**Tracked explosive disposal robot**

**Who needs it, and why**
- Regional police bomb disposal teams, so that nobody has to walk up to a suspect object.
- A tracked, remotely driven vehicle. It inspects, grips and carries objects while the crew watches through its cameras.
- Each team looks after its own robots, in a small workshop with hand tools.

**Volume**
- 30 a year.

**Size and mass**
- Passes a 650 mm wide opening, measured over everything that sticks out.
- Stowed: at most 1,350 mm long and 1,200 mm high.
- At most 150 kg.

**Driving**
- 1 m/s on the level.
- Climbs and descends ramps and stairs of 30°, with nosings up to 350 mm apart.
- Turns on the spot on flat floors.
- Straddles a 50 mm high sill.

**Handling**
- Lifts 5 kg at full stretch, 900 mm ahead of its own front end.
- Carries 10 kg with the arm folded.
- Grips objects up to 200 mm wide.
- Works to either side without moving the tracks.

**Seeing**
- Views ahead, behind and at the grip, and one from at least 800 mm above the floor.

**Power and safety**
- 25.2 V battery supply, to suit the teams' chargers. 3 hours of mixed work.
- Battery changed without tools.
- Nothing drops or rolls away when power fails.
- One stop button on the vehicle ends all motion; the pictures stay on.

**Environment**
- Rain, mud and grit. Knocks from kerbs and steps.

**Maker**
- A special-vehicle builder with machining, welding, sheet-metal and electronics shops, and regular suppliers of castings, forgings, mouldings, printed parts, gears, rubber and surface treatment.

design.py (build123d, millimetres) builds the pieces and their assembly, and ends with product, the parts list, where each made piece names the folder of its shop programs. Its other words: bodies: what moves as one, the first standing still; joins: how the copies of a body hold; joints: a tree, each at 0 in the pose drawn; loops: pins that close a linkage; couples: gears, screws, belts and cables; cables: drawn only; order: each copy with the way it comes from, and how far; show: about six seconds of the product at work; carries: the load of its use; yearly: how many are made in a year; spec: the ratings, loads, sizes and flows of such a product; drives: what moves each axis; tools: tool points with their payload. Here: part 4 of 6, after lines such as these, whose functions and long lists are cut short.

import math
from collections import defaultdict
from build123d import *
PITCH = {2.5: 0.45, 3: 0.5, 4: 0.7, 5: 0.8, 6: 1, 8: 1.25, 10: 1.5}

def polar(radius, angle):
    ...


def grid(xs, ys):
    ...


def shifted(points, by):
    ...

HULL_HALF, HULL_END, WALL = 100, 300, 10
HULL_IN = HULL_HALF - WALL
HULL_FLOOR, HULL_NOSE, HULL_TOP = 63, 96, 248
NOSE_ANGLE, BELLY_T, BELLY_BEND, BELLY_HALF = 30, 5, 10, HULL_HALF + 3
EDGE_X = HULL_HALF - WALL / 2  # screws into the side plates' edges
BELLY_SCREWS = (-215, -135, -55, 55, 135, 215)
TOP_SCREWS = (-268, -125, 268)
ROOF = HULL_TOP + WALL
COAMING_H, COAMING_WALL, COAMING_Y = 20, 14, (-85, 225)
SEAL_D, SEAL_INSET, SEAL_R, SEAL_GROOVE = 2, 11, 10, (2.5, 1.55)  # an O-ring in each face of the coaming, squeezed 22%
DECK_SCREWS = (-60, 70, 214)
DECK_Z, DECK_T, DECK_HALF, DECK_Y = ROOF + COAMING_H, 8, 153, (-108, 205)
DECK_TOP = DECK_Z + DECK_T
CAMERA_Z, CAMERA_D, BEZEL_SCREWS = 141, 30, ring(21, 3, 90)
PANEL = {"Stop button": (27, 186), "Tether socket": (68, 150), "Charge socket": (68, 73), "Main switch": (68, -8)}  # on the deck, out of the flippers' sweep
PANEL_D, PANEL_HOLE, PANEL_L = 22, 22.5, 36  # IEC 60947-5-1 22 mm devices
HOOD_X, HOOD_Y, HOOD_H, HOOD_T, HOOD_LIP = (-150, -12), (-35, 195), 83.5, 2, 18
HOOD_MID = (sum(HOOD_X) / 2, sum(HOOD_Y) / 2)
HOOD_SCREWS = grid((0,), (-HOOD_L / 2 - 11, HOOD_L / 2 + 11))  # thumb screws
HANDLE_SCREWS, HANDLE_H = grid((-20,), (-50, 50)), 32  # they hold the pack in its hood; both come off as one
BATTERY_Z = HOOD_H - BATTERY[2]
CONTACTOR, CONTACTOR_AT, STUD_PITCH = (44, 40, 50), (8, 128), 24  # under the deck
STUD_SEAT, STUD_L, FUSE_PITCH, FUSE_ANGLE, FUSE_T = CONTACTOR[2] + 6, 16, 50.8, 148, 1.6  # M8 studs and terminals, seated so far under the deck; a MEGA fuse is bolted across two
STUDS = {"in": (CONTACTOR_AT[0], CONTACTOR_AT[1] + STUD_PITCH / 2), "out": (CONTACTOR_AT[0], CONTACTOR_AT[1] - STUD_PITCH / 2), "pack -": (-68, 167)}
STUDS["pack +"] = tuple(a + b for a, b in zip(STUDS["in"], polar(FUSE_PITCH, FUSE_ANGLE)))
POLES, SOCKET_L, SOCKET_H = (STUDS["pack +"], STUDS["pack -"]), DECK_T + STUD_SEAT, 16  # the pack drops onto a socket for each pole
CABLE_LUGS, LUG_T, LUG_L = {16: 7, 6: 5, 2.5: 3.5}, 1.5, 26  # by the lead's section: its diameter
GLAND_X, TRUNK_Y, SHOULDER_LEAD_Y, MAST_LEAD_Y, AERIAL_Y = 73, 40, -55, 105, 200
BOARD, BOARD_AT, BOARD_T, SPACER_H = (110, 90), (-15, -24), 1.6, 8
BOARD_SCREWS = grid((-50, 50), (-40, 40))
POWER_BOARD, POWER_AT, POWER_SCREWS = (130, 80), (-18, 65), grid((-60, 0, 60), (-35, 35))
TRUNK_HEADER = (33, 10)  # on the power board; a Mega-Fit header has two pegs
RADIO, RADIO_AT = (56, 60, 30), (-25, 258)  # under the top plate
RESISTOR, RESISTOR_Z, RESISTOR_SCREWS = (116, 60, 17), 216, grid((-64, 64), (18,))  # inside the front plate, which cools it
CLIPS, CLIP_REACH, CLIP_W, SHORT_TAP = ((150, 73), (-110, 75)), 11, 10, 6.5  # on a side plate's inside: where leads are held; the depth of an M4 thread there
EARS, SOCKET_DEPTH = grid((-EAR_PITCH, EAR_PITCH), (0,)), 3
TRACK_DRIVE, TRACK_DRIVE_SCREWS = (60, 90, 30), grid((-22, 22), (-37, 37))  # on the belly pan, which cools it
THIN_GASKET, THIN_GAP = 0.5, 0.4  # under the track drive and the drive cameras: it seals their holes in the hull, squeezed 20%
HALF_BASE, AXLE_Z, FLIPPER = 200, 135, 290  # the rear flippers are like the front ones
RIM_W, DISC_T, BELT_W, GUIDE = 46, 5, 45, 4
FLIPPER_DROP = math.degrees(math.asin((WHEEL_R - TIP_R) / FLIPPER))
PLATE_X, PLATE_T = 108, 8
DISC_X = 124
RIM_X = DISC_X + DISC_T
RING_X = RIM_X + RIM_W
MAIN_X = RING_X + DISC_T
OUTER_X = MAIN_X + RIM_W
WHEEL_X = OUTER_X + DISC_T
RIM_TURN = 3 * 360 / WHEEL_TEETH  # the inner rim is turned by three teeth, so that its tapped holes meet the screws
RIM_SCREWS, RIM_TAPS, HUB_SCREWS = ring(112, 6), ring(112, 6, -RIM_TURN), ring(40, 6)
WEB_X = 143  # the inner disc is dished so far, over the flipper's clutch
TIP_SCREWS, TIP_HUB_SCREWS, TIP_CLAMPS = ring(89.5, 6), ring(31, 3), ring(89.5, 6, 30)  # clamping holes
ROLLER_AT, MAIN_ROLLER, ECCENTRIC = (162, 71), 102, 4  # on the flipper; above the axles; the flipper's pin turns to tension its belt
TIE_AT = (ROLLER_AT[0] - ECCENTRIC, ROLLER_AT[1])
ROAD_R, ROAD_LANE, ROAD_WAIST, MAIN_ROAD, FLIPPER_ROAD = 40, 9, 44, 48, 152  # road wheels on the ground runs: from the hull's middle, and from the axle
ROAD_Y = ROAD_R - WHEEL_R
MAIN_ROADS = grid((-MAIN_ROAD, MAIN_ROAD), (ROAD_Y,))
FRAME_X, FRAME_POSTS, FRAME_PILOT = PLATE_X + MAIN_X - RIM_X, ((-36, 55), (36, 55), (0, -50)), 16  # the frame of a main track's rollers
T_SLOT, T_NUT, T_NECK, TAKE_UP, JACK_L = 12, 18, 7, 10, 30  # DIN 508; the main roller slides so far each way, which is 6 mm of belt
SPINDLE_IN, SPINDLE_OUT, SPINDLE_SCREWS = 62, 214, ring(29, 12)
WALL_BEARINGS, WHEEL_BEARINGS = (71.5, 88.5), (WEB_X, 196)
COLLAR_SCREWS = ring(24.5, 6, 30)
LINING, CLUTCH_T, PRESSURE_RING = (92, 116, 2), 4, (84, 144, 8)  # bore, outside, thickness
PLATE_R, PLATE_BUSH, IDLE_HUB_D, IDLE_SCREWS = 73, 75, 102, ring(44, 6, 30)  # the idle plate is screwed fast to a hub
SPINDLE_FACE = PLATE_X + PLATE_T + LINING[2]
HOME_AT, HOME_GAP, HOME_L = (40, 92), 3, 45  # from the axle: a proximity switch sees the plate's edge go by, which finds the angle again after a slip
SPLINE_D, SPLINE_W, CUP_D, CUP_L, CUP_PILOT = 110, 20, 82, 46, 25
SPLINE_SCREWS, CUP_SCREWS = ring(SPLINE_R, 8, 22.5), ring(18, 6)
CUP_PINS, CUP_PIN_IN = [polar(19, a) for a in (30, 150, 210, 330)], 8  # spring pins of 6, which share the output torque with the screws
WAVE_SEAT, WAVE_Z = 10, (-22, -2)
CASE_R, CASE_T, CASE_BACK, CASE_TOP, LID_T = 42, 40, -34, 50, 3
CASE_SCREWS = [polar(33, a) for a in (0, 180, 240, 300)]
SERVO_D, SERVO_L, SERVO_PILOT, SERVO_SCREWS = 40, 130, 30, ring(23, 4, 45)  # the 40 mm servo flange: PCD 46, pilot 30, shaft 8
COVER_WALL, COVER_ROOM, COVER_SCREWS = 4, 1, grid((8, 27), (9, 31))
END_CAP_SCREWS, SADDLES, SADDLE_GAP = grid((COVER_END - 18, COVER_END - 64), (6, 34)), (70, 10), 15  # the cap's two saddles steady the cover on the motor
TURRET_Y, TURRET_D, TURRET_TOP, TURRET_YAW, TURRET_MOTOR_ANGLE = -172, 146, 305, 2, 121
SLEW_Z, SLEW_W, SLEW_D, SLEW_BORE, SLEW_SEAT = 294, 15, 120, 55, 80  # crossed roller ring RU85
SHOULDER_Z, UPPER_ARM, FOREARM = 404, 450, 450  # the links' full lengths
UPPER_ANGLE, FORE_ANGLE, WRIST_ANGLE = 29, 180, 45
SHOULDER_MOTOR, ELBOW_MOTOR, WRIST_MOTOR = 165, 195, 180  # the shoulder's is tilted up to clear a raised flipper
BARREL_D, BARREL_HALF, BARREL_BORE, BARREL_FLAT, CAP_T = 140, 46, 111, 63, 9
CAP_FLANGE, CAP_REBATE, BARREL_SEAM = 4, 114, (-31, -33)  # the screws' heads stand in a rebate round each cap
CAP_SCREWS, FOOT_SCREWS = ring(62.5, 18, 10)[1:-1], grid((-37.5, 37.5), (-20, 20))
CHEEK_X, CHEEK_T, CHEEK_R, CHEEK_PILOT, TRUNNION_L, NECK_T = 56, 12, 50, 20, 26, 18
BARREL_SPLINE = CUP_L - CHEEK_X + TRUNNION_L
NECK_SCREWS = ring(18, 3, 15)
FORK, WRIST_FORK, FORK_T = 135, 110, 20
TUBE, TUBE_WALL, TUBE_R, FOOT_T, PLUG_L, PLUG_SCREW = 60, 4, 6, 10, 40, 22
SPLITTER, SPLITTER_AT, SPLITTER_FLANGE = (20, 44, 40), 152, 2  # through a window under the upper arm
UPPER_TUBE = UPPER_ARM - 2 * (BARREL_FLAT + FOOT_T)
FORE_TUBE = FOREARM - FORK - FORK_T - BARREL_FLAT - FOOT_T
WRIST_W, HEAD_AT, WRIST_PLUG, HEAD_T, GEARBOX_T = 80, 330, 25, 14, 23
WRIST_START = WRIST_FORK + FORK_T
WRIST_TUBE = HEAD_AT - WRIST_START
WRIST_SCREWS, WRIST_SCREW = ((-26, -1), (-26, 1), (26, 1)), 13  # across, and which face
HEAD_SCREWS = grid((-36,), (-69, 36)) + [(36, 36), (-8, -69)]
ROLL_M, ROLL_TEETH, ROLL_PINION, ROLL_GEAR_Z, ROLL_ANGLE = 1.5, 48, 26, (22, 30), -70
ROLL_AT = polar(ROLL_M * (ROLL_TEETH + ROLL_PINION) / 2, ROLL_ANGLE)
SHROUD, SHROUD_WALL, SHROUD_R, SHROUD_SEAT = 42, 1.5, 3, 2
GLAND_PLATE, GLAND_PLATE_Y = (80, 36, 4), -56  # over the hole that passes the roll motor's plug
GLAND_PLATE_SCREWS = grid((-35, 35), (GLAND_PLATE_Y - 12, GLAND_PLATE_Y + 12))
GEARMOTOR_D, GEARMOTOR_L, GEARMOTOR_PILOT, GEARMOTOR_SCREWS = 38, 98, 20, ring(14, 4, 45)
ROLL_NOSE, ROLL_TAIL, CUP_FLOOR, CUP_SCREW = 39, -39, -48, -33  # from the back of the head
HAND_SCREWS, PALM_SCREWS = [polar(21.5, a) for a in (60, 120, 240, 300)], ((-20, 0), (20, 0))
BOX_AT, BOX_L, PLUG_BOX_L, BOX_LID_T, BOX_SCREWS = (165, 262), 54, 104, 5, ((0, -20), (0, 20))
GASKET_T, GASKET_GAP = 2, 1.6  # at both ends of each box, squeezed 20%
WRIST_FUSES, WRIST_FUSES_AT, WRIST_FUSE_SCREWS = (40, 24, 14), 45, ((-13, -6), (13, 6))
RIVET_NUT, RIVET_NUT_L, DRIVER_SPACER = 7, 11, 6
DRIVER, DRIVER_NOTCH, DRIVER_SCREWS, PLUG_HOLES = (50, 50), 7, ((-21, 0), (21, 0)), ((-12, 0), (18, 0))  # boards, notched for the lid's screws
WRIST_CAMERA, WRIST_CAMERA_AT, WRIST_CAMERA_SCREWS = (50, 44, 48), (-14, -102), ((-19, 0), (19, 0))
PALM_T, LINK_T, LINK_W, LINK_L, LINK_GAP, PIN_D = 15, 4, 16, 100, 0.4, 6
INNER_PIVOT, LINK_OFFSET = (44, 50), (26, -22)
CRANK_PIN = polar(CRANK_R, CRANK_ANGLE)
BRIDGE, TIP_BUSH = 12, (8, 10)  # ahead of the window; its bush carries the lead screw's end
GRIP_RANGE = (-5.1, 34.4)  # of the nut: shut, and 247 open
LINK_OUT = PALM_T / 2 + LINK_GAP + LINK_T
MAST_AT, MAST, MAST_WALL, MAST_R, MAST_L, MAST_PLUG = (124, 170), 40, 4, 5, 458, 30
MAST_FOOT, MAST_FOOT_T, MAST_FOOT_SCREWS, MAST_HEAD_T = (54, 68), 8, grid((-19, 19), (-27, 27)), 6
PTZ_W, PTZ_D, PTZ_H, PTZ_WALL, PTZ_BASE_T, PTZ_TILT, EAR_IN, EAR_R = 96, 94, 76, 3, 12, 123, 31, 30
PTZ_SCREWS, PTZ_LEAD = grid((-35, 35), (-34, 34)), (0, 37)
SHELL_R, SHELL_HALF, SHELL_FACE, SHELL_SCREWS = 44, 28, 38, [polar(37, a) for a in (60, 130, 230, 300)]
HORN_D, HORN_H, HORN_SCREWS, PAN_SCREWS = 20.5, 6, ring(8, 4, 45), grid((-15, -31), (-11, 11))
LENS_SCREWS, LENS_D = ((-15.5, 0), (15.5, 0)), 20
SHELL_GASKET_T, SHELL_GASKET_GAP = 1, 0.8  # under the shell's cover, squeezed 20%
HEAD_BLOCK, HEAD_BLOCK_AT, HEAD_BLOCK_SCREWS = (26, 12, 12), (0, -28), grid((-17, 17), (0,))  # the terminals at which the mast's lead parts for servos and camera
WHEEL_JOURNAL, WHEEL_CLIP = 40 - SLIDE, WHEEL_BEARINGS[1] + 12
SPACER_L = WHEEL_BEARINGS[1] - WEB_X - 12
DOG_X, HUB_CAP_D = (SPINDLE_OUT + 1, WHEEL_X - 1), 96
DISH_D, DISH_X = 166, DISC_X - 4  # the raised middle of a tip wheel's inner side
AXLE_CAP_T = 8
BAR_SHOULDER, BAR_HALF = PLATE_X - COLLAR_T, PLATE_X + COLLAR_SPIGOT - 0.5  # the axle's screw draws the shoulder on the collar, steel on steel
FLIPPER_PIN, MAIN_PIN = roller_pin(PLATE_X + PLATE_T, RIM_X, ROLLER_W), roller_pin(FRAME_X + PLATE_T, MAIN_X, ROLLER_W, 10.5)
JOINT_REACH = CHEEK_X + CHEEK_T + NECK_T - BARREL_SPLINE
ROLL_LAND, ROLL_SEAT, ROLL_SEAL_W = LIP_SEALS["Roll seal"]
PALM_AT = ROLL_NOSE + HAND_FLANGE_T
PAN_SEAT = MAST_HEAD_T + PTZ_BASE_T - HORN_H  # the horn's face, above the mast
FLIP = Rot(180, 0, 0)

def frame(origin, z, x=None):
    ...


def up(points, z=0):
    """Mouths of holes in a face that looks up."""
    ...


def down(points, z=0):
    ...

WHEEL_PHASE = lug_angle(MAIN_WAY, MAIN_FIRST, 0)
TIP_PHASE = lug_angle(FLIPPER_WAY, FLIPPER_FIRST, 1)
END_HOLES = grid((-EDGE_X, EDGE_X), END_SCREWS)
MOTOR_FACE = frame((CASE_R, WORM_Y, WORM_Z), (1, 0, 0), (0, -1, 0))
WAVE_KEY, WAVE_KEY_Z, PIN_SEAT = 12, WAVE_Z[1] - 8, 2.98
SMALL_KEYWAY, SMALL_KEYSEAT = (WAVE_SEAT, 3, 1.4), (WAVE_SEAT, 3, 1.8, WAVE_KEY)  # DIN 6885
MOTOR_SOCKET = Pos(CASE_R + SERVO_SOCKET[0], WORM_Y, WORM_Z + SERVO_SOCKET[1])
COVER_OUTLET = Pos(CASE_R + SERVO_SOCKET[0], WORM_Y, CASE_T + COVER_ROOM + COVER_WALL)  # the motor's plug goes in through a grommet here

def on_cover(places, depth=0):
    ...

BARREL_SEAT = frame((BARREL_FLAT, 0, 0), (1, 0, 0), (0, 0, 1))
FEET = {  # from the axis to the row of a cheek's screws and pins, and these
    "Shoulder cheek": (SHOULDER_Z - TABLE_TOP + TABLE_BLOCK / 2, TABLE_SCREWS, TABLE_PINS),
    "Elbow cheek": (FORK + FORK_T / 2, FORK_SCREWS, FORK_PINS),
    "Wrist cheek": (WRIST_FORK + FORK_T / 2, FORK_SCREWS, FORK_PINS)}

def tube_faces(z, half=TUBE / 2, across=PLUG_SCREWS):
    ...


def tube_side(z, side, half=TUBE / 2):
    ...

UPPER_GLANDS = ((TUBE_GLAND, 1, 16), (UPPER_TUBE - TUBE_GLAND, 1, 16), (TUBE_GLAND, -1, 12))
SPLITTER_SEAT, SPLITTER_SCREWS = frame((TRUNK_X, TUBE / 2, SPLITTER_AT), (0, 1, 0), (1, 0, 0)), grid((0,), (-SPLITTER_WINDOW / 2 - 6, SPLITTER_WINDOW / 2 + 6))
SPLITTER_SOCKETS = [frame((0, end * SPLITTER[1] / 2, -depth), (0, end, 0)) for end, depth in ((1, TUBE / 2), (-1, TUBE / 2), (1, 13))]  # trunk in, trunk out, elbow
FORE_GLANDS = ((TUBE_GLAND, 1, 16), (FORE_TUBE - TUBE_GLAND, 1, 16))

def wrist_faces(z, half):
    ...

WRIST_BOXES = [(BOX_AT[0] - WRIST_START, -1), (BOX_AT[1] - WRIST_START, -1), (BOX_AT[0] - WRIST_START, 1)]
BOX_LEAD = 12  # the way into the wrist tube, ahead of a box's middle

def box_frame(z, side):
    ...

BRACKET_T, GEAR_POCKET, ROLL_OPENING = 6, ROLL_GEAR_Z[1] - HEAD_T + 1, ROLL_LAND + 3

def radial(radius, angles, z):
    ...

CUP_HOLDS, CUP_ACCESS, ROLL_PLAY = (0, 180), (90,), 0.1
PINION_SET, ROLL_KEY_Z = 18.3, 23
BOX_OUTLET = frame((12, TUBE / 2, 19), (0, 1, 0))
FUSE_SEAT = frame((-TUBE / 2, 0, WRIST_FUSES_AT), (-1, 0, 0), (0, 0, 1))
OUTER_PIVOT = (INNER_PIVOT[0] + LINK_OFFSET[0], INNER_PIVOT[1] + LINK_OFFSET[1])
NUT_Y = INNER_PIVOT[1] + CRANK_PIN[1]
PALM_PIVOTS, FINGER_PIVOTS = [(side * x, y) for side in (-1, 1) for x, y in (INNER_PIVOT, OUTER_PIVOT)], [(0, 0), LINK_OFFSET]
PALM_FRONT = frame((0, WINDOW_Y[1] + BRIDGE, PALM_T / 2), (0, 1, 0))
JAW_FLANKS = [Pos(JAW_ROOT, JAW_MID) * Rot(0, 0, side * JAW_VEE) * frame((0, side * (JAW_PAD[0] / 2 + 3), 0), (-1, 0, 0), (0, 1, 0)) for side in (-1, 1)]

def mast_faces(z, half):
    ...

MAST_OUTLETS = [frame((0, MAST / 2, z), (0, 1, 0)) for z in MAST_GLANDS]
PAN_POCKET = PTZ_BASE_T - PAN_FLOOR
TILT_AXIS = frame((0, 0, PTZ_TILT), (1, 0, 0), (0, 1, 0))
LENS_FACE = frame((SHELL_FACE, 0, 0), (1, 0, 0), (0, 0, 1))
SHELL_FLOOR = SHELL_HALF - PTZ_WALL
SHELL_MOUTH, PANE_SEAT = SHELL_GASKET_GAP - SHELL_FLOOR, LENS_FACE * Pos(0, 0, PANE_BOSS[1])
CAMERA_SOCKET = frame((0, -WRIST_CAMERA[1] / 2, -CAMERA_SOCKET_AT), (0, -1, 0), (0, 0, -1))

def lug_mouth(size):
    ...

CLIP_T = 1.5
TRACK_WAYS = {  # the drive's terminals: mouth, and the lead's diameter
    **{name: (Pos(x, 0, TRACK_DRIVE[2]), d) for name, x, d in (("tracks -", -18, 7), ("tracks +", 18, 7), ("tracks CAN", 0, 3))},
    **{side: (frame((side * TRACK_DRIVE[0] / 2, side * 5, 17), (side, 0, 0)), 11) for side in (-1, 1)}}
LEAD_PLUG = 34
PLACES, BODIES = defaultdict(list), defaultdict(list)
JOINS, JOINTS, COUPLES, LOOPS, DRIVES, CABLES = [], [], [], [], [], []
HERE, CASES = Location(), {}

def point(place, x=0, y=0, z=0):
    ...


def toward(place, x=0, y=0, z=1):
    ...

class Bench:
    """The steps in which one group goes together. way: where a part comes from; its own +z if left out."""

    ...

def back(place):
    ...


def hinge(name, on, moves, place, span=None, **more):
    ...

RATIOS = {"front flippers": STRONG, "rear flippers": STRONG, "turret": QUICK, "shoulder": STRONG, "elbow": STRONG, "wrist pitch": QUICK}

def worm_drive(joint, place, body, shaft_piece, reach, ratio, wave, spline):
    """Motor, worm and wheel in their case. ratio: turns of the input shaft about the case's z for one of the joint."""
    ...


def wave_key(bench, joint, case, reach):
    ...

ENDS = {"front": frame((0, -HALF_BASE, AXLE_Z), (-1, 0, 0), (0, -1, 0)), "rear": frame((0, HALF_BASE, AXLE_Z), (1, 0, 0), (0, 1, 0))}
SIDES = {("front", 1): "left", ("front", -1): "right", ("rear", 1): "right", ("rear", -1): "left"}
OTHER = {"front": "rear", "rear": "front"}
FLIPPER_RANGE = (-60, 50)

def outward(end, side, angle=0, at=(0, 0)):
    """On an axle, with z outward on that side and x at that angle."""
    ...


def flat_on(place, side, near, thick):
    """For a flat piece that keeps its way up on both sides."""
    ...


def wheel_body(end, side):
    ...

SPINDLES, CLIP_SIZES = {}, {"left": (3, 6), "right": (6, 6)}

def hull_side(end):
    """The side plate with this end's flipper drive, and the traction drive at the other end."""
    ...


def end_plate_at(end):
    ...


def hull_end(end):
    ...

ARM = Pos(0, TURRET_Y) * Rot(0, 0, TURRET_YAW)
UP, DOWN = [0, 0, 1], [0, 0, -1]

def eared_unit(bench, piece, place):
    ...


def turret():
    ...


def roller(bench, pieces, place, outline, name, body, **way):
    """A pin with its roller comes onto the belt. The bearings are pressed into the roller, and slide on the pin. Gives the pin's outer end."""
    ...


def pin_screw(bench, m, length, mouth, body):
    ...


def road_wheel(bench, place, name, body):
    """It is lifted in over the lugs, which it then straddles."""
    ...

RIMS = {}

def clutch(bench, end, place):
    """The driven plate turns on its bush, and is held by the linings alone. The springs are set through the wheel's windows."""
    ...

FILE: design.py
def flipper_frame(bench, end):
    body, arm, idle = f"{end} flippers", ENDS[end] * Rot(0, 0, -FLIPPER_DROP), outward(end, -1, -FLIPPER_DROP)
    clutch(bench, end, arm)
    bar, tip = Bench(f"{end} cross bar"), arm * Pos(FLIPPER, 0)
    bar.put("Cross bar", tip, body)
    bar.row("Bar collar", tip, up([(0, 0)], BAR_SHOULDER) + down([(0, 0)], -BAR_SHOULDER), body, 25)
    bench.take(bar, back(arm), 20)
    bench.screws("Countersunk", 6, 16, tip, up(COLLAR_SCREWS, PLATE_X + PLATE_T), body)
    bench.put("Idle flipper plate", flat_on(arm, -1, PLATE_X, PLATE_T), body, toward(idle))
    bench.screws("Countersunk", 6, 16, tip * FLIP, up(COLLAR_SCREWS, PLATE_X + PLATE_T), body)
    bench.put("Idle hub", idle, body)
    bench.screws("Cap", 6, 12, idle, up(SPINDLE_SCREWS[::2], SPINDLE_FACE + CLUTCH_T), body)
    bench.screws("Button", 6, 14, idle, up(IDLE_SCREWS, SPINDLE_FACE + CLUTCH_T), body)
    hinge(body, "hull", body, ENDS[end], FLIPPER_RANGE)


def corner(bench, end, side):
    """Hubs, the flipper's rims and its belt."""
    flippers, wheel, name = f"{end} flippers", wheel_body(end, side), f"{SIDES[end, side]} {end}"
    axle, tip_body = outward(end, side, WHEEL_PHASE), f"{name} tip wheel"
    tip, out = outward(end, side, TIP_PHASE - FLIPPER_DROP, polar(FLIPPER, -FLIPPER_DROP)), toward(axle)
    group = Bench(f"{name} hub")
    hub = group.put("Wheel hub", axle, wheel)
    group.bearing("6908", axle * Pos(0, 0, WHEEL_BEARINGS[0]), flippers, wheel, back(axle), hub)  # the outer rings turn and are pressed; the inner ones slide on
    group.put("Wheel spacer", axle * Pos(0, 0, WHEEL_BEARINGS[1] - SPACER_L), flippers, travel=90)
    group.bearing("6908", axle * Pos(0, 0, WHEEL_BEARINGS[1]), flippers, wheel, out, hub)
    group.put("Inner disc", axle, wheel, back(axle), 30)
    group.screws("Button", 5, 16, axle, down(HUB_SCREWS, WEB_X), wheel)
    RIMS[end, side, "flipper"] = group.put("Wheel rim", axle * Pos(0, 0, RIM_X) * Rot(0, 0, RIM_TURN), wheel)
    group.screws("Button", 5, 16, axle, down(RIM_SCREWS, DISC_X), wheel)
    bench.take(group, out, 130)
    bench.put("Circlip 40", outward(end, side, -FLIPPER_DROP) * Pos(0, 0, WHEEL_CLIP), flippers, travel=40, join=(SPINDLES[end, side], "snap"))
    group = Bench(f"{name} tip hub")
    hub = group.put("Tip hub", tip, tip_body)
    for z, way in ((DISC_X, back(tip)), (MAIN_X - 12, out)):
        group.bearing("6004", tip * Pos(0, 0, z), flippers, tip_body, way, hub)
    group.put("Tip axle", tip, flippers, back(tip), 80)
    group.put("Inner tip disc", tip, tip_body, back(tip), 40)
    tip_rim = group.put("Tip rim", tip * Pos(0, 0, RIM_X), tip_body)
    group.screws("Button", 5, 16, tip, down(TIP_SCREWS, DISC_X) + down(TIP_HUB_SCREWS, DISH_X), tip_body)
    bench.take(group, out, 40)
    bench.put("Axle cap", tip * Pos(0, 0, MAIN_X), flippers, travel=20)
    bench.screws("Countersunk", 10, 100, tip, up([(0, 0)], MAIN_X + AXLE_CAP_T), flippers)
    track_ = bench.put("Flipper track", flat_on(ENDS[end] * Rot(0, 0, -FLIPPER_DROP), side, RIM_X + (RIM_W - BELT_W) / 2, BELT_W), flippers, out)
    road_wheel(bench, outward(end, side, 0, (FLIPPER_ROAD, ROAD_Y)), f"{name} road wheel", flippers)
    bench.put("Outer tip disc", tip * Pos(0, 0, RING_X), tip_body, travel=40)
    bench.screws("Countersunk", 5, 16, tip, up(TIP_SCREWS + TIP_HUB_SCREWS, MAIN_X), tip_body)
    bench.put("Middle ring", axle * Pos(0, 0, RING_X), wheel)
    RIMS[end, side, "main"] = bench.put("Wheel rim", axle * Pos(0, 0, MAIN_X), wheel)
    bench.screws("Cap", 5, 65, axle, up(RIM_SCREWS, OUTER_X), wheel)
    hinge(tip_body, flippers, tip_body, frame(point(tip, 0, 0, RIM_X + RIM_W / 2), (1, 0, 0)))
    if side > 0:
        hinge(wheel, "hull", wheel, frame(point(axle, 0, 0, MAIN_X), (1, 0, 0)))
    COUPLES.append({"follows": tip_body, "drive": wheel if side > 0 else f"{SIDES[end, side]} track", "between": [RIMS[end, side, "flipper"], tip_rim], "belt": track_})


def close_wheel(bench, end, side):
    wheel, axle, name = wheel_body(end, side), outward(end, side, WHEEL_PHASE), f"{SIDES[end, side]} {end}"
    bench.put("Outer disc", axle * Pos(0, 0, OUTER_X), wheel, travel=30)
    bench.screws("Countersunk", 5, 16, axle, up(RIM_TAPS, WHEEL_X), wheel)
    if side > 0:  # cap and dog go on liquid gasket
        bench.put("Hub cap", axle * Pos(0, 0, WHEEL_X), wheel, travel=30)
    else:
        bench.put("Drive dog", axle, wheel, travel=30)
        bench.end_screw(8, 16, axle * Pos(0, 0, DOG_X[1]), wheel)
    bench.screws("Countersunk", 5, 20, axle, up(HUB_SCREWS, WHEEL_X + DISC_T), wheel)
    if SIDES[end, side] == "left":  # the side that is closed first; the roller's screw holds the bar
        bench.put("Tie bar", ENDS[end] * Rot(0, 0, -FLIPPER_DROP) * Pos(*TIE_AT), f"{end} flippers", UP, 40)
    place = ENDS[end] * Rot(0, 0, -FLIPPER_DROP) * Pos(*ROLLER_AT) * (FLIP if side < 0 else HERE)
    mouth = roller(bench, ("Flipper roller pin", "Roller"), place, FLIPPER_PIN, f"{name} roller", f"{end} flippers")
    pin_screw(bench, 8, 90, mouth * Pos(-ECCENTRIC, 0), f"{end} flippers")


def track(bench, end):
    """All wheels and belts on the side that has this end's flipper drive."""
    far, name, middle = OTHER[end], SIDES[end, 1], ENDS[end] * Pos(-HALF_BASE, 0)
    corner(bench, end, 1)
    corner(bench, far, -1)
    carrier = Bench(f"{name} track frame")
    plate = carrier.put("Track frame", middle * Pos(0, 0, FRAME_X), "hull")
    for at in FRAME_POSTS:
        carrier.put("Frame post", middle * Pos(*at), "hull", back(middle), 20, join=(plate, "press"))
    bench.take(carrier, toward(middle), 150)
    for at in FRAME_POSTS:
        pin_screw(bench, 8, 80, middle * Pos(*at, FRAME_X + PLATE_T), "hull")
    track_ = bench.put("Main track", middle * Pos(0, 0, MAIN_X + (RIM_W - BELT_W) / 2), "hull")
    for k, at in enumerate(MAIN_ROADS):
        road_wheel(bench, middle * Pos(*at, FRAME_X - PLATE_X), f"{name} road wheel {k + 1}", "hull")
    close_wheel(bench, end, 1)
    close_wheel(bench, far, -1)
    top = middle * Pos(0, MAIN_ROLLER)
    bench.put("Slot nut", top * Pos(0, 0, FRAME_X), "hull", back(middle), 15)
    pin_screw(bench, 10, 80, roller(bench, ("Main roller pin", "Roller"), top, MAIN_PIN, f"{name} main roller", "hull"), "hull")
    bench.screws("Set", 5, JACK_L, top, [frame((0, T_NUT / 2 + JACK_L, FRAME_X + PLATE_T / 2), (0, 1, 0))], "hull")
    COUPLES.append({"follows": wheel_body(end, 1), "drive": f"{name} track", "between": [RIMS[far, -1, "main"], RIMS[end, 1, "main"]], "belt": track_})


UNDER_DECK, HOOD = Pos(0, 0, DECK_Z), Pos(*HOOD_MID, DECK_TOP)
DECK_GLANDS = {y: Pos(GLAND_X, y, DECK_TOP) for y in (SHOULDER_LEAD_Y, TRUNK_Y, MAST_LEAD_Y)}


def mounted_board(bench, piece, place, screws, body, height, length):
    """On spacers, on the face at place."""
    bench.row(f"Spacer {height}", place, up(screws), body, 20)
    board = bench.put(piece, place * Pos(0, 0, height), body, travel=30)
    bench.screws("Cap", 3, length, place, up(screws, height + BOARD_T), body)
    return board


STUD_LEADS = {"pack +": (), "in": (("battery", 2.5, 0),), "out": (("tracks +", 16, 0), ("rail +", 6, 228)),  # on each stud: lead, section and angle
              "pack -": (("tracks -", 16, 262), ("rail -", 6, 320))}
LUG_MOUTHS = {}


def on_stud(stud, angle, stack):
    return UNDER_DECK * Pos(*STUDS[stud], -STUD_SEAT - stack) * Rot(0, 0, angle) * FLIP


def deck():
    bench = Bench("deck")
    bench.put("Deck", UNDER_DECK, "hull")
    mounted_board(bench, "Control board", UNDER_DECK * Pos(*BOARD_AT) * FLIP, BOARD_SCREWS, "hull", SPACER_H, 14)
    mounted_board(bench, "Power board", UNDER_DECK * Pos(*POWER_AT) * FLIP, POWER_SCREWS, "hull", SPACER_H, 14)
    for piece, at in [*(("Battery socket", at) for at in POLES), *PANEL.items()]:
        bench.put(piece, Pos(*at, DECK_TOP), "hull", travel=90)
        bench.put("Panel nut", UNDER_DECK * Pos(*at) * FLIP * Rot(0, 0, 30), "hull", travel=80)
    eared_unit(bench, "Contactor", UNDER_DECK * Pos(*CONTACTOR_AT) * FLIP)
    bench.put("Main fuse", on_stud("in", FUSE_ANGLE, 0) * Pos(FUSE_PITCH / 2, 0), "hull", travel=20)
    for stud, leads in STUD_LEADS.items():
        stack = FUSE_T if stud in ("in", "pack +") else 0
        for lead, size, angle in leads:
            bench.put(f"Cable lug {size}", on_stud(stud, angle, stack), "hull", travel=20)
            LUG_MOUTHS[lead], stack = on_stud(stud, angle, stack) * lug_mouth(size), stack + LUG_T
        if stud.startswith("pack"):
            bench.put("Stud nut", on_stud(stud, 0, stack), "hull", travel=20)
        else:
            bench.screws("Button", 8, 16, on_stud(stud, 0, stack), up([(0, 0)]), "hull")
    bench.row("Deck insert", HOOD, up(HOOD_SCREWS), "hull", 12)
    for y, place in DECK_GLANDS.items():
        bench.put("Gland M16" if y == TRUNK_Y else "Gland M12", place, "hull", travel=20)
    return bench


def battery(bench):
    """Pack and hood lift off the sockets together and slide out to the left, under the arm as it lies."""
    pack, top = Bench("battery"), HOOD * Pos(0, 0, HOOD_H + HOOD_T)
    cells = pack.put("Battery", HOOD * Pos(0, 0, BATTERY_Z), "hull")
    pack.put("Battery pad", HOOD * Pos(0, 0, BATTERY_Z) * FLIP, "hull", travel=20, join=(cells, "glue"))
    pack.put("Battery hood", HOOD, "hull")
    pack.put("Battery handle", top * Pos(HANDLE_SCREWS[0][0], 0), "hull", travel=20)
    pack.screws("Cap", 5, 16, top, up(HANDLE_SCREWS, 6), "hull")
    bench.take(pack, UP, path=[[0, 0, SOCKET_H + 3], [-250, 0, 0]])
    bench.row("Thumb screw", HOOD, up(HOOD_SCREWS, HOOD_T), "hull", 12)


MAST_BASE = Pos(*MAST_AT, DECK_TOP + MAST_FOOT_T)
PAN = MAST_BASE * Pos(0, 0, MAST_L + MAST_HEAD_T)
PAN_BODY = PAN * Pos(0, 0, PTZ_BASE_T)
TILT = PAN_BODY * TILT_AXIS


def servo(bench, joint, place, case_body, horn_body, way):
    case, horn = bench.unit([("Bus servo", place, case_body), ("Bus servo horn", place, horn_body)], way, 70)
    DRIVES.append({"joint": joint, "by": [case, horn], "rated": 1.6, "peak": 4, "speed": 60})

def mast_camera():
    shell = Bench("camera shell")
    case = shell.put("Camera shell", TILT, "camera")
    lens = TILT * LENS_FACE * Pos(0, 0, -PTZ_WALL)
    shell.put("Zoom camera", lens, "camera", path=[toward(lens, 0, 0, -6), toward(TILT, 0, 0, -60)])
    shell.screws("Cap", 2.5, 8, lens, up(LENS_SCREWS, PTZ_WALL), "camera")
    shell.put("Camera window", TILT * PANE_SEAT, "camera", travel=10, join=(case, "glue"))  # bedded in silicone
    servo(shell, "tilt", TILT * Pos(0, 0, SHELL_FLOOR), "camera", "pan body", back(TILT))
    shell.screws("Countersunk", 2.5, 8, TILT, up(PAN_SCREWS, SHELL_HALF), "camera")
    shell.put("Shell gasket", TILT * Pos(0, 0, SHELL_MOUTH - SHELL_GASKET_T), "camera", back(TILT), 10, join=(case, "glue"))
    cover = shell.put("Shell cover", TILT * Pos(0, 0, -SHELL_HALF), "camera", back(TILT), 20)
    shell.row("Tapping screw", TILT, down(SHELL_SCREWS, 1.4 - SHELL_HALF), "camera", 18)
    for turn, face in ((HERE, case), (FLIP, cover)):
        shell.put("Tilt seal", TILT * turn * Pos(0, 0, SHELL_HALF), "camera", travel=10, join=(face, "glue"))
    top = Bench("pan body")
    body = top.put("Pan body", PAN_BODY, "pan body")
    top.take(shell, UP, 100)
    top.screws("Cap", 2.5, 8, TILT, up(HORN_SCREWS, EAR_IN + 4), "pan body")
    top.put("Tilt pivot", TILT * FLIP * Rot(0, 0, 90), "pan body", travel=40, join=(body, "glue"))
    bench = Bench("mast camera")
    bench.put("Pan plate", PAN, "pan body")
    servo(bench, "pan", PAN_BODY * FLIP, "pan body", "hull", UP)
    bench.screws("Countersunk", 2.5, 8, PAN, down(PAN_SCREWS[:2], PAN_POCKET), "pan body")
    bench.screws("Countersunk", 2.5, 16, PAN, down(PAN_SCREWS[2:]), "pan body")
    bench.put("Head terminal block", PAN_BODY * Pos(*HEAD_BLOCK_AT), "pan body", travel=20)
    bench.screws("Cap", 3, 8, PAN_BODY * Pos(*HEAD_BLOCK_AT), up(HEAD_BLOCK_SCREWS, 3), "pan body")
    bench.take(top, UP, 100)
    bench.row("Tapping screw", PAN, down(PTZ_SCREWS, PAN_POCKET), "pan body", 25)
    bench.put("Gland M12", PAN * Pos(*PTZ_LEAD) * FLIP, "pan body", travel=20)
    pivot, head = Bench("mast head and bearing"), MAST_BASE * Pos(0, 0, MAST_L) * FLIP
    spigot = pivot.put("Mast head", head, "hull")
    pivot.bearing("6807", PAN, "hull", "pan body", UP, shaft=spigot, travel=20)  # pressed on by its inner ring; the outer one slides into the pan plate
    bench.take(pivot, DOWN, 30)
    bench.screws("Cap", 2.5, 10, head, up(HORN_SCREWS, 6 - PAN_SEAT), "hull")
    hinge("pan", "hull", "pan body", PAN_BODY, (-170, 170))
    hinge("tilt", "pan body", "camera", TILT, (-60, 60))
    return bench


def mast(bench):
    bench.put("Mast foot", MAST_BASE, "hull")
    bench.screws("Cap", 6, 16, MAST_BASE, up(MAST_FOOT_SCREWS), "hull")
    bench.put("Mast", MAST_BASE, "hull")
    bench.take(mast_camera(), UP, 60)
    bench.screws("Button", 6, 12, MAST_BASE, mast_faces(MAST_PLUG / 2, MAST / 2) + mast_faces(MAST_L - MAST_PLUG / 2, MAST / 2), "hull")
    bench.row("Gland M12", MAST_BASE, MAST_OUTLETS, "hull", 20)
    bench.put("Aerial", Pos(GLAND_X, AERIAL_Y, DECK_TOP), "hull", travel=20)


SHOULDER = (0, SHOULDER_Z)
ELBOW = shifted([polar(UPPER_ARM, UPPER_ANGLE)], SHOULDER)[0]
WRIST = shifted([polar(FOREARM, FORE_ANGLE)], ELBOW)[0]


def across(at, angle):
    """On a pitch axis: z toward its drive, on the left, and x at that angle."""
    return ARM * frame((0, *at), (-1, 0, 0), (0, *polar(1, angle)))


def lengthwise(at, angle):
    return ARM * Pos(0, *at) * Rot(angle - 90, 0, 0)


UPPER, FORE, COLUMN = lengthwise(SHOULDER, UPPER_ANGLE), lengthwise(ELBOW, FORE_ANGLE), lengthwise(WRIST, WRIST_ANGLE)
PITCH_JOINTS = {  # centre; the barrel's body and the way to its link; the fork's body and the way to its foot; the way to the motor; range
    "shoulder": (SHOULDER, "upper arm", UPPER_ANGLE, "turret", 270, SHOULDER_MOTOR, (-14, 166)),
    "elbow": (ELBOW, "upper arm", UPPER_ANGLE + 180, "forearm", FORE_ANGLE, ELBOW_MOTOR, (-208, 2)),
    "wrist pitch": (WRIST, "forearm", FORE_ANGLE + 180, "wrist", WRIST_ANGLE, WRIST_MOTOR, (-10, 215))}
CHEEKS = {"shoulder": ("Shoulder cheek", "Turret table-1"), "elbow": ("Elbow cheek", "Fork foot-1"), "wrist pitch": ("Wrist cheek", "Wrist foot-1")}
UNFOLDED = {"shoulder": {"elbow": -90}, "elbow": {"shoulder": 80}, "wrist pitch": {"shoulder": 61, "elbow": -90}}  # the arm leaves its stowed pose first
SPLINES, WAVES, TRUNNIONS = {}, {}, {}


def barrel_end(bench, joint, turn):
    """A cap with its bearing and trunnion; the right one brings the flexspline."""
    centre, body, link_angle, fork, fork_angle, *_ = PITCH_JOINTS[joint]
    fixed, place = across(centre, fork_angle), across(centre, link_angle) * turn * Pos(0, 0, BARREL_HALF)
    end, cup = Bench(f"{joint} {'right' if turn is FLIP else 'left'} cap"), fixed * Pos(0, 0, BARREL_SPLINE)
    cap = end.put("Barrel cap", place, body)
    inner = end.bearing("6910", place * Pos(0, 0, -11), fork, body, toward(place), cap, travel=40)
    trunnion = end.put("Trunnion", fixed * turn * Pos(0, 0, CHEEK_X), fork, travel=40, join=(inner, "press"))
    if turn is FLIP:
        TRUNNIONS[joint] = trunnion
        end.put(f"Flexspline {RATIOS[joint]}", cup, fork, travel=30)
        end.pins(6, 16, cup, up(CUP_PINS, CUP_PIN_IN - CUP_L), fork, trunnion)
        end.screws("Cap", 8, 20, cup, up(CUP_SCREWS, 8 - CUP_L), fork)
    bench.take(end, toward(place), 80)
    bench.screws("Cap", 5, 16, place, up(CAP_SCREWS, CAP_FLANGE), body)


def barrel(joint, tube):
    """The round flexspline slides into the circular spline first. The wave generator goes in last, by hand and in sight, turned as it enters, and the left end closes it.
    The foot of the link is set in the tube with epoxy."""
    centre, body, link_angle, _, _, motor_angle, _ = PITCH_JOINTS[joint]
    bench, drum = Bench(f"{joint} barrel"), across(centre, link_angle)
    bench.put("Barrel", drum, body)
    SPLINES[joint] = bench.put(f"Circular spline {RATIOS[joint]}", drum * Pos(0, 0, BARREL_SPLINE), body)
    bench.screws("Cap", 5, 30, drum, up(SPLINE_SCREWS, BARREL_SPLINE), body)
    barrel_end(bench, joint, FLIP)
    WAVES[joint] = bench.put(f"Wave generator {RATIOS[joint]}", across(centre, motor_angle) * Rot(0, 0, 90) * Pos(0, 0, BARREL_SPLINE), f"{joint} input", travel=70)
    barrel_end(bench, joint, HERE)
    foot = drum * BARREL_SEAT * Pos(0, 0, FOOT_T)
    bench.put("Link foot", foot, body, travel=30, join=(tube, "glue"))
    bench.screws("Cap", 6, 20, foot, up(FOOT_SCREWS), body)
    return bench


def fit_cheek(bench, joint, turn):
    centre, _, _, fork, fork_angle, *_ = PITCH_JOINTS[joint]
    side, (piece, foot) = across(centre, fork_angle) * turn, CHEEKS[joint]
    row, screws, pins = FEET[piece]
    plate = bench.put(piece, side * Pos(0, 0, CHEEK_X), fork, travel=20)
    bench.pins(8, 24, side, up(grid((row,), pins), CHEEK_X + CHEEK_T), fork, foot)
    if turn is FLIP:
        bench.pins(6, 24, side, up(CUP_PINS, CHEEK_X + CHEEK_T), fork, TRUNNIONS[joint])
        bench.screws("Button", 8, 25, side, up(CUP_SCREWS, CHEEK_X + CHEEK_T), fork)
    bench.screws("Button", 8, 25, side, up(grid((row,), screws), CHEEK_X + CHEEK_T), fork)
    return plate


def close_joint(bench, joint):
    """Both cheeks, then the worm drive. Its shaft slides into the wave generator's hub, and is screwed to it through the right trunnion."""
    centre, body, _, fork, fork_angle, motor_angle, span = PITCH_JOINTS[joint]
    fixed, at_base, outer = across(centre, fork_angle), joint == "shoulder", CHEEK_X + CHEEK_T
    right = fit_cheek(bench, joint, FLIP)
    fit_cheek(bench, joint, HERE)
    case = CASES[joint] = across(centre, motor_angle) * Pos(0, 0, outer + NECK_T)
    bench.put("Neck", case, fork, travel=20)
    bench.screws("Cap", 8, 35, case, up(NECK_SCREWS, -9), fork)
    drive = worm_drive(joint, case, fork, "Long input shaft", JOINT_REACH, (RATIOS[joint] + 1) * (-1 if at_base else 1), WAVES[joint], SPLINES[joint])
    wave_key(drive, joint, case, JOINT_REACH)
    cover = drive.put("Motor cover", case, fork, toward(case, 1, 0, 0), 150)
    drive.screws("Button", 4, 10, case, on_cover(COVER_SCREWS), fork)
    drive.put("Cover cap", case, fork, toward(case, 1, 0, 0), 80)
    drive.row("Tapping screw", case, on_cover(END_CAP_SCREWS), fork, 18)
    drive.put("Grommet", case * COVER_OUTLET, fork, travel=20, join=(cover, "press"))
    bench.take(drive, toward(case), 110)
    bench.screws("Cap", 5, 50, case, up(CASE_SCREWS, CASE_T + LID_T), fork)
    bench.put("Lead plug", case * MOTOR_SOCKET, fork, travel=25)
    bench.end_screw(4, 8, case * Pos(0, 0, WAVE_Z[0] - JOINT_REACH) * FLIP, f"{joint} input", 80)
    bench.put("Blanking plug", fixed * FLIP * Pos(0, 0, outer), fork, travel=20, join=(right, "press"))
    hinge(joint, *((fork, body) if at_base else (body, fork)), fixed * FLIP, span, after=UNFOLDED[joint])


UPPER_AT, FORE_AT, WRIST_AT = UPPER * Pos(0, 0, BARREL_FLAT + FOOT_T), FORE * Pos(0, 0, FORK + FORK_T), COLUMN * Pos(0, 0, WRIST_START)


def close_tube(bench, place, length, glands, body):
    bench.screws("Button", 6, 12, place, tube_faces(PLUG_SCREW) + tube_faces(length - PLUG_SCREW), body)
    for z, side, d in glands:
        bench.put(f"Gland M{d}", place * tube_side(z, side), body, travel=20)


def upper_arm():
    bench = Bench("upper arm")
    tube = bench.put("Upper arm tube", UPPER_AT, "upper arm")
    bench.take(barrel("shoulder", tube), back(UPPER), 60)
    bench.take(barrel("elbow", tube), toward(UPPER), 60)
    splitter, seat = Bench("splitter"), UPPER_AT * SPLITTER_SEAT  # its leads are drawn out through the window and plugged in first
    splitter.put("Bus splitter", seat, "upper arm")
    splitter.row("Splitter plug", seat, SPLITTER_SOCKETS, "upper arm", 12)
    bench.take(splitter, toward(seat), 60)
    bench.screws("Button", 4, 6, UPPER_AT * SPLITTER_SEAT, up(SPLITTER_SCREWS, SPLITTER_FLANGE), "upper arm")
    close_tube(bench, UPPER_AT, UPPER_TUBE, UPPER_GLANDS, "upper arm")
    return bench


def forearm():
    bench = Bench("forearm")
    tube = bench.put("Forearm tube", FORE_AT, "forearm")
    bench.put("Fork foot", FORE_AT, "forearm", back(FORE), 60, join=(tube, "glue"))
    bench.take(barrel("wrist pitch", tube), toward(FORE), 60)
    close_tube(bench, FORE_AT, FORE_TUBE, FORE_GLANDS, "forearm")
    return bench


HEAD = COLUMN * Pos(0, 0, HEAD_AT)
HAND = HEAD * Pos(0, 0, PALM_AT) * Rot(90, 0, 0)


def bushed(bench, piece, place, pivots, body):
    name = bench.put(piece, place, body)
    JOINS.extend([bush, name, "press"] for bush in bench.row("Link bush", place, up(pivots), body, 20))
    return name


def gripper():
    bench, middle = Bench("gripper"), Pos(0, 0, -PALM_T / 2)
    palm = bushed(bench, "Palm", HAND * middle, PALM_PIVOTS, "hand")
    bench.put("Screw bush", HAND * middle * PALM_FRONT * Pos(0, 0, -BRIDGE), "hand", travel=20, join=(palm, "press"))
    bench.put("Hand flange", HEAD, "hand", back(HEAD), 20)
    bench.screws("Countersunk", 5, 16, HEAD, down(PALM_SCREWS, ROLL_NOSE), "hand")
    nut = bench.put("Crosshead", HAND * Pos(0, NUT_Y) * middle, "crosshead", travel=30)
    for name, turn in (("right", HERE), ("left", Rot(0, 180, 0))):
        side, finger, crank, link_ = HAND * turn, f"{name} finger", f"{name} crank", f"{name} link"
        inner, outer, tip = side * Pos(*INNER_PIVOT), side * Pos(*OUTER_PIVOT), Pos(0, LINK_L)
        for z, way in ((-LINK_OUT, back(side)), (LINK_OUT - LINK_T, toward(side))):
            bench.put("Crank", inner * Pos(0, 0, z), crank, way, 20)
            bench.put("Parallel link", outer * Pos(0, 0, z), link_, way, 20)
        jaw = Bench(finger)
        tooth = bushed(jaw, "Finger", inner * tip * middle, FINGER_PIVOTS, finger)
        for flank in JAW_FLANKS:
            jaw.put("Jaw pad", inner * tip * flank, finger, travel=10, join=(tooth, "glue"))
        bench.take(jaw, toward(HEAD), 60)
        for place, body in ((inner, crank), (inner * tip, crank), (inner * Pos(*CRANK_PIN), crank), (outer, link_), (outer * tip, link_)):
            pin = bench.put("Link pin", place, body, back(side), 35)
            bench.put("E-clip", place * Pos(0, 0, LINK_OUT + 0.05) * Rot(0, 0, 90), body, toward(place, 0, -1, 0), 12, join=(pin, "snap"))
        hinge(crank, "hand", crank, inner)
        hinge(link_, "hand", link_, outer)
        hinge(finger, crank, finger, inner * tip)
        LOOPS.append({"between": [link_, finger], "at": point(outer * tip), "axis": toward(side)})
        LOOPS.append({"between": ["crosshead", crank], "type": "slot", "along": toward(side, 1, 0, 0), "at": point(inner, *CRANK_PIN), "axis": toward(side)})
    JOINTS.append({"name": "grip", "type": "slide", "on": "hand", "moves": "crosshead", "at": point(HAND, 0, NUT_Y), "axis": toward(HEAD),
                   "range": list(GRIP_RANGE), "after": {"wrist pitch": 30}})
    return bench, nut


def wrist_head():
    bench, out, motor_at = Bench("wrist head"), toward(HEAD), HEAD * Pos(*ROLL_AT)
    head = bench.put("Wrist head", HEAD, "wrist")
    rings = [bench.bearing("6807", HEAD * Pos(0, 0, z), "hand", "wrist", way, head, travel=30) for z, way in ((-WRIST_PLUG, back(HEAD)), (HEAD_T - 7, out))]
    pinion_at = motor_at * Rot(0, 0, ROLL_ANGLE + 180 + 180 / ROLL_PINION + ROLL_ANGLE * ROLL_TEETH / ROLL_PINION)
    face = Pos(0, 0, SHROUD_SEAT)
    roll = bench.unit([("Roll gearmotor", motor_at * face, "wrist"), ("Roll gearmotor shaft", pinion_at * face, "roll motor")], back(HEAD), 50)
    bench.screws("Cap", 3, 16, motor_at, up(GEARMOTOR_SCREWS, HEAD_T), "wrist")
    bench.key(3, WAVE_KEY, pinion_at, SMALL_KEYSEAT[0] / 2 - SMALL_KEYSEAT[2], ROLL_KEY_Z, "roll motor")
    pinion = bench.put("Roll pinion", pinion_at, "roll motor", travel=30)
    bench.screws("Set", 4, 5, pinion_at, radial(10, (180,), PINION_SET), "roll motor")
    spindle = bench.put("Roll spindle", HEAD, "hand", travel=80)
    JOINS.extend([r, spindle, "press"] for r in rings)
    screw_at, group = HEAD * Rot(0, 0, CUP_ACCESS[0]), Bench("lead screw")
    screw = group.put("Lead screw", HEAD, "grip screw")
    for z, way in ((18, back(HEAD)), (30, out)):
        group.bearing("6002", HEAD * Pos(0, 0, z), "grip screw", "hand", way, spindle, screw, 130)
    bench.take(group, out)
    group = Bench("grip motor")
    grip = group.unit([("Grip gearmotor", HEAD * Pos(0, 0, CUP_FLOOR), "hand"), ("Grip gearmotor shaft", screw_at * Pos(0, 0, CUP_FLOOR), "grip screw")], out)
    group.put("Motor cup", HEAD, "hand", travel=40)
    group.screws("Cap", 3, 10, HEAD, up(GEARMOTOR_SCREWS, CUP_FLOOR + 5), "hand")
    bench.take(group, back(HEAD), 50)
    bench.screws("Button", 4, 12, HEAD, radial(22.5, CUP_HOLDS, CUP_SCREW), "hand")
    bench.screws("Set", 4, 4, HEAD, radial(7.5, CUP_ACCESS, CUP_SCREW), "grip screw")
    cover, lid = Bench("gear cover"), HEAD * Pos(0, 0, HEAD_T)
    case = cover.put("Roll gear cover", lid, "wrist", join=(head, "glue"))  # on liquid gasket
    cover.put("Roll seal", lid * Pos(0, 0, GEARBOX_T - ROLL_SEAL_W), "wrist", travel=10, join=(case, "press"))
    eye = lid * Pos(*WRIST_CAMERA_AT, GEARBOX_T - BRACKET_T)
    cover.put("Gripper camera", eye, "wrist", back(HEAD), 30)
    cover.screws("Cap", 3, 12, eye, up(WRIST_CAMERA_SCREWS, BRACKET_T), "wrist")
    cover.put("Angled plug", eye * CAMERA_SOCKET, "wrist", travel=12)
    bench.take(cover, out)
    bench.screws("Cap", 4, 35, lid, up(HEAD_SCREWS, GEARBOX_T), "wrist")
    hand, nut = gripper()
    bench.take(hand, out, 120)
    bench.screws("Cap", 5, 16, HEAD, up(HAND_SCREWS, PALM_AT), "hand")
    hinge("wrist roll", "wrist", "hand", HEAD, (-180, 180))
    hinge("roll motor", "wrist", "roll motor", motor_at)
    hinge("grip screw", "hand", "grip screw", HEAD * Pos(0, 0, 28))
    COUPLES.append({"follows": "roll motor", "drive": "wrist roll", "ratio": -ROLL_TEETH / ROLL_PINION, "between": [pinion, spindle]})
    COUPLES.append({"follows": "grip screw", "drive": "grip", "ratio": -360 / PITCH[10], "between": [screw, nut]})
    DRIVES.append({"joint": "wrist roll", "by": roll, "rated": 10, "peak": 15, "speed": 45, "brake": True})
    DRIVES.append({"joint": "grip", "by": grip, "rated": 1700, "peak": 2000, "speed": 3, "brake": True})  # 190 N at each jaw
    return bench


BOXES = [WRIST_AT * box_frame(z, side) for z, side in WRIST_BOXES]
ROLL_PLATE = WRIST_AT * Pos(0, 0, -FORK_T - GLAND_PLATE[2])


def wrist():
    bench = Bench("wrist")
    foot = bench.put("Wrist foot", WRIST_AT, "wrist")
    tube = bench.put("Wrist tube", WRIST_AT, "wrist", join=(foot, "glue"))
    bench.put("Roll motor shroud", WRIST_AT * Pos(*ROLL_AT, 0.1 - SHROUD_SEAT), "wrist")
    bench.take(wrist_head(), toward(HEAD), 180)
    bench.screws("Button", 6, 12, WRIST_AT, wrist_faces(WRIST_SCREW, TUBE / 2) + wrist_faces(WRIST_TUBE - WRIST_SCREW, TUBE / 2), "wrist")
    bench.put("Gland plate", ROLL_PLATE, "wrist", back(WRIST_AT), 20, join=(foot, "glue"))  # on liquid gasket
    bench.screws("Button", 4, 10, ROLL_PLATE, down(GLAND_PLATE_SCREWS), "wrist")
    bench.put("Gland M12", ROLL_PLATE * Pos(*ROLL_AT) * FLIP, "wrist", travel=20)
    for k, place in enumerate(BOXES):
        length = BOX_L if k < 2 else PLUG_BOX_L
        lid, top = Bench(f"box lid {k + 1}"), place * Pos(0, 0, length)
        JOINS.extend([nut, tube, "crimp"] for nut in bench.row("Rivet nut", place, up(BOX_SCREWS), "wrist", 20))
        bench.put("Grommet", place * Pos(BOX_LEAD, 0), "wrist", travel=20, join=(tube, "press"))
        box, foot = Bench(f"box {k + 1}"), place * Pos(0, 0, GASKET_GAP)
        wall = box.put("Driver box" if k < 2 else "Plug box", foot, "wrist")
        for end in (foot * FLIP, top * Pos(0, 0, -GASKET_GAP)):
            box.put("Box gasket", end, "wrist", travel=10, join=(wall, "glue"))
        lid.put("Driver lid" if k < 2 else "Plug lid", top, "wrist")
        if k < 2:
            box.put("Gland M12", foot * BOX_OUTLET, "wrist", travel=20)
            mounted_board(lid, "Driver board", top * Rot(0, 180, 0), DRIVER_SCREWS, "wrist", DRIVER_SPACER, 12)
        else:
            box.put("Wrist fuse block", foot * FUSE_SEAT * Pos(0, 0, -TUBE_WALL) * FLIP, "wrist", toward(place), 90)
            box.screws("Button", 4, 10, foot * FUSE_SEAT, up(WRIST_FUSE_SCREWS), "wrist")
            for piece, mouth in zip(("Trunk plug", "Lead plug"), up(PLUG_HOLES, BOX_LID_T)):
                lid.put(piece, top * mouth, "wrist", travel=20)
        bench.take(box, toward(place), 20)
        bench.take(lid, toward(top), 40)
        bench.screws("Cap", 5, length + BOX_LID_T + RIVET_NUT_L, top, up(BOX_SCREWS, BOX_LID_T), "wrist")
    return bench


def robot():
    bench = Bench("robot")
    BODIES["hull"] = []
    bench.take(hull_side("front"), UP)
    bench.take(hull_side("rear"), [1, 0, 0], path=[[20, 0, 0], [0, 20, 0], [230, 0, 0]])  # each flipper motor passes over a traction motor
    for end in ENDS:
        bench.put("Lead plug", CASES[f"{end} flippers"] * MOTOR_SOCKET, "hull", travel=12)
        bench.take(hull_end(end), toward(end_plate_at(end)), 60)
        bench.screws("Button", 5, 20, end_plate_at(end), up(END_HOLES, WALL), "hull")
    belly, floor = Bench("belly"), Pos(0, 0, HULL_FLOOR)
    belly.put("Belly pan", floor, "hull")
    belly.put("Drive pad", floor, "hull", travel=10)
    belly.put("Track drive", floor * Pos(0, 0, THIN_GAP), "hull", travel=20)
    belly.screws("Countersunk", 4, 12, floor, down(TRACK_DRIVE_SCREWS, -BELLY_T), "hull")
    bench.take(belly, DOWN, 50)
    bench.screws("Button", 5, 16, floor, down(grid((-EDGE_X, EDGE_X), BELLY_SCREWS), -BELLY_T), "hull")
    bench.take(turret(), UP, 100)
    hinge("turret", "hull", "turret", ARM * Pos(0, 0, SLEW_Z + SLEW_W / 2), (-90 - TURRET_YAW, 90 - TURRET_YAW), after={"shoulder": 61})
    bench.screws("Button", 5, 20, HERE, up(grid((-EDGE_X, EDGE_X), TOP_SCREWS), ROOF), "hull")
    sides, ends = ("Side plate-1", "Side plate-2"), ("Front plate-1", "Rear plate-1")
    JOINS.extend([a, b, "glue"] for a, b in grid(sides, (*ends, "Belly pan-1", "Top plate-1")) + grid(ends, ("Top plate-1",)))
    for end in ENDS:
        flipper_frame(bench, end)
    for end in ENDS:
        track(bench, end)
    coaming, sunk = Bench("coaming"), SEAL_GROOVE[1] - SEAL_D / 2
    coaming.put("Coaming", Pos(0, 0, ROOF), "hull")
    for z, way in ((sunk, DOWN), (COAMING_H - sunk, UP)):
        coaming.put("Hatch seal", Pos(0, 0, ROOF + z), "hull", way, 10)
    bench.take(coaming, UP, 40)
    bench.take(deck(), UP, path=[[0, 8, 0], [0, 0, 100]])
    bench.screws("Countersunk", 5, 50, HERE, up(grid((-EDGE_X, EDGE_X), DECK_SCREWS), DECK_TOP), "hull")
    for joint, link_, way in (("shoulder", upper_arm, UP), ("elbow", forearm, UP), ("wrist pitch", wrist, toward(COLUMN))):
        bench.take(link_(), way, 100)
        close_joint(bench, joint)
    mast(bench)
    battery(bench)
    return bench.steps


ORDER = robot()


# ---- Cables
def cable(d, *stops, finish="black rubber"):
    """Each stop is (body, point) or (body, point, direction); a direction that is left out follows the neighbours."""
    spots, through = [Vector(*stop[1]) for stop in stops], []
    for k, (body, at, *way) in enumerate(stops):
        way = Vector(*way[0]) if way else (spots[k + 1] - spots[k]).normalized() + (spots[k] - spots[k - 1]).normalized()
        through.append([body, [round(v, 2) for v in at], [round(v, 4) for v in way.normalized()]])
    CABLES.append({"d": d, "finish": finish, "through": through})


def stop(body, place, at, way=None):
    return (body, point(place, *at), toward(place, *way)) if way else (body, point(place, *at))


def leave(body, gland, high=22):
    """Out through a gland or plug."""
    return [stop(body, gland, (0, 0, z), (0, 0, 1)) for z in (-8, high)]


def enter(body, gland, high=22):
    return [stop(body, gland, (0, 0, z), (0, 0, -1)) for z in (high, -8)]


def inside(*points):
    return [("hull", *(p if isinstance(p[0], (tuple, list)) else (p,))) for p in points]


def coil(body, spine, radius, turns):
    """A coiled lead about a curve through three points."""
    a, b, c = (Vector(*p) for p in spine)
    curve, stops = Edge.make_three_point_arc(a, b, c), []
    v = (b - a).cross(c - b).normalized()
    for k in range(4 * turns + 1):
        t, (x, y) = k / (4 * turns), polar(1, 90 * k)
        u, pitch = v.cross(curve % t), curve.length / turns
        stops.append((body, tuple(curve @ t + (u * x + v * y) * radius), tuple((v * x - u * y) * math.tau * radius + (curve % t) * pitch)))
    return stops


def laid(body, radius, *corners, place=HERE):
    """Straight runs between corners, each of which is rounded."""
    spots = [Vector(*point(place, *p)) for p in corners]
    stops = [(spots[0], spots[1] - spots[0])]
    for a, b, c in zip(spots, spots[1:], spots[2:]):
        u, v = (b - a).normalized(), (c - b).normalized()
        half = math.radians(u.get_angle(v)) / 2
        reach = radius * math.tan(half)
        stops += [(b - u * reach, u), (b + (v - u).normalized() * radius * (1 / math.cos(half) - 1), u + v), (b + v * reach, v)]
    stops.append((spots[-1], spots[-1] - spots[-2]))
    return [(body, tuple(p), tuple(way)) for p, way in stops]


def harness(d, *corners, finish="black rubber"):
    """A lead that is laid in the hull."""
    cable(d, *laid("hull", BEND * d, *corners), finish=finish)


REAR, FRONT, RIGHT, LEFT = (0, 1, 0), (0, -1, 0), (1, 0, 0), (-1, 0, 0)
BEND, RED = 3.3, "red rubber"  # the least radius, in diameters of the lead
CONTROL_PLUGS = {"hub": (-38, -36), "supply": (-21, -36), "coil": (-7, -36), "stop": (5, -36), "rear camera": (17, -36), "radio": (33, -36),
                 "tether": (46, -22), "mast": (46, -1), "switch": (46, 20), "front camera": (36, 36)}
POWER_PLUGS = {"hub link": (-35, 26), "supply link": (-18, 26), "tracks CAN": (-10, 35), "shoulder": (35, 32), "trunk": TRUNK_HEADER, "front flippers": (35, -12),
               "resistor": (36, -28), "battery": (56, -23), "charge": (54, 17), "turret": (-42, 11), "rear flippers": (-26, -3), "rail": (-10, -15)}
XT60_PITCH = 7.2
DRIVER_PLUGS = {"bus": (-11, -11.5), "motor": (11, -11.5)}


def way_out(mouth, run, start=0):
    """Where a lead starts, and its first corner."""
    return [point(mouth, 0, 0, z) for z in (start, run)]


def from_board(plug, z, aside=0):
    """Down from a plug on one of the boards under the deck."""
    at, plugs = (BOARD_AT, CONTROL_PLUGS) if plug in CONTROL_PLUGS else (POWER_AT, POWER_PLUGS)
    x, y, face = point(UNDER_DECK * Pos(*at) * FLIP, *plugs[plug], SPACER_H + BOARD_T)
    return [(x + aside, y, face), (x + aside, y, z)]


def from_lug(lead, run):
    return way_out(LUG_MOUTHS[lead], run, -SOCKET_DEPTH)


def clipped(side, clip, *ys):
    """The corners before and after a clip on a side plate."""
    x = HULL_IN - CLIP_SIZES[side][clip] / 2 - CLIP_T - 0.3
    return [(x if side == "right" else -x, y, AXLE_Z + CLIPS[clip][1]) for y in ys]


def to_drive(way, run):
    return way_out(PLACES["Track drive"][0] * TRACK_WAYS[way][0], run, -SOCKET_DEPTH)[::-1]


def to_motor(joint, run=21):
    return way_out(CASES[joint] * MOTOR_SOCKET, LEAD_PLUG + run, -9)[::-1]


def up_to(at, z, end=DECK_TOP - PANEL_L):
    """Into the back of something that sits in the deck."""
    return [(*at, z), (*at, end)]


def deck_cables():
    for plug in ("hub", "supply"):
        harness(4, *from_board(plug, 242), *from_board(f"{plug} link", 242)[::-1])
    harness(5, *from_lug("rail +", 9), *from_board("rail", 229, XT60_PITCH / 2)[::-1], finish=RED)
    harness(5, *from_lug("rail -", 9), *from_board("rail", 217, -XT60_PITCH / 2)[::-1])
    harness(3.5, *from_lug("battery", 17), *from_board("battery", 238)[::-1], finish=RED)
    harness(6, *from_board("charge", 226), *up_to(PANEL["Charge socket"], 226))
    harness(4, *from_board("switch", 246), *up_to(PANEL["Main switch"], 228))
    harness(4, *from_board("tether", 242), *up_to(PANEL["Tether socket"], 233))
    harness(3, *from_board("stop", 245), (-20, 144, 245), *up_to(PANEL["Stop button"], 235))
    harness(3, *from_board("coil", 229), (32, 87, 229), *((CONTACTOR_AT[0] + CONTACTOR[0] / 2 + run, CONTACTOR_AT[1], 250) for run in (18, 0)))

def hull_cables():
    harness(7, *from_lug("tracks +", 39), (73, 0, 186), *to_drive("tracks +", 53), finish=RED)
    harness(7, *from_lug("tracks -", 24), (-75, 0, 230), *to_drive("tracks -", 22))
    harness(3, *from_board("tracks CAN", 188), (49, 30, 188), (49, 0, 188), *to_drive("tracks CAN", 38))
    for side in (-1, 1):
        harness(11, *to_drive(side, 51)[::-1], (side * 81, side * 59.7, 104.9))
    harness(6, *from_board("rear flippers", 225), (-44, 84, 202), (-44, 141, 210), *clipped("left", 1, 135, 91), (-85, 78, 203), *to_motor("rear flippers"))
    harness(6, *from_board("front flippers", 224), (29, 99, 224), (66, 177, 244), *clipped("right", 0, 177, 49), *to_motor("front flippers"))
    harness(6, *from_board("turret", 211), (-36, 6, 211), (-36, 24, 140), *to_motor("turret", 28))
    wall, eye = HULL_END - WALL, HULL_END - WALL - 13
    harness(6, *from_board("resistor", 190), *clipped("right", 1, -60, -121), (75, -166, RESISTOR_Z), *((RESISTOR[0] / 2 + run, 9 - wall, RESISTOR_Z) for run in (26, 0)))
    harness(3, *from_board("rear camera", 230), (31, 118, 209), (31, eye, 190), (42, eye, CAMERA_Z), (25, eye, CAMERA_Z))
    harness(3, *from_board("front camera", 239), (-50, -60, 179), *clipped("left", 0, -140, -217), (-35, -eye, CAMERA_Z), (-25, -eye, CAMERA_Z))
    front, side = RADIO_AT[1] - RADIO[1] / 2, RADIO_AT[0] + RADIO[0] / 2
    harness(4, *from_board("radio", 231), (38, 30, 238), (38, 81, 203), (-10, 199, 203), (-10, 199, 232), (-10, front, 232))
    harness(3, *up_to((GLAND_X, AERIAL_Y), 200, DECK_Z)[::-1], (31, AERIAL_Y, 200), (31, 240, 232), (side, 240, 232))
    for end, run, way in (("rear", 26, [(25, 240, 216), (25, 23, 204)]), ("front", 16, [(-46, -12, 193), (12, -12, 200)])):
        switch, tail = ENDS[end] * Pos(*HOME_AT, PLATE_X - HOME_GAP - HOME_L) * FLIP, CASES[f"{end} flippers"] * MOTOR_FACE * Pos(0, 0, SERVO_L)
        harness(3, *way_out(switch, 10 if end == "rear" else 14), *way, *way_out(tail, run - 3, -3)[::-1])
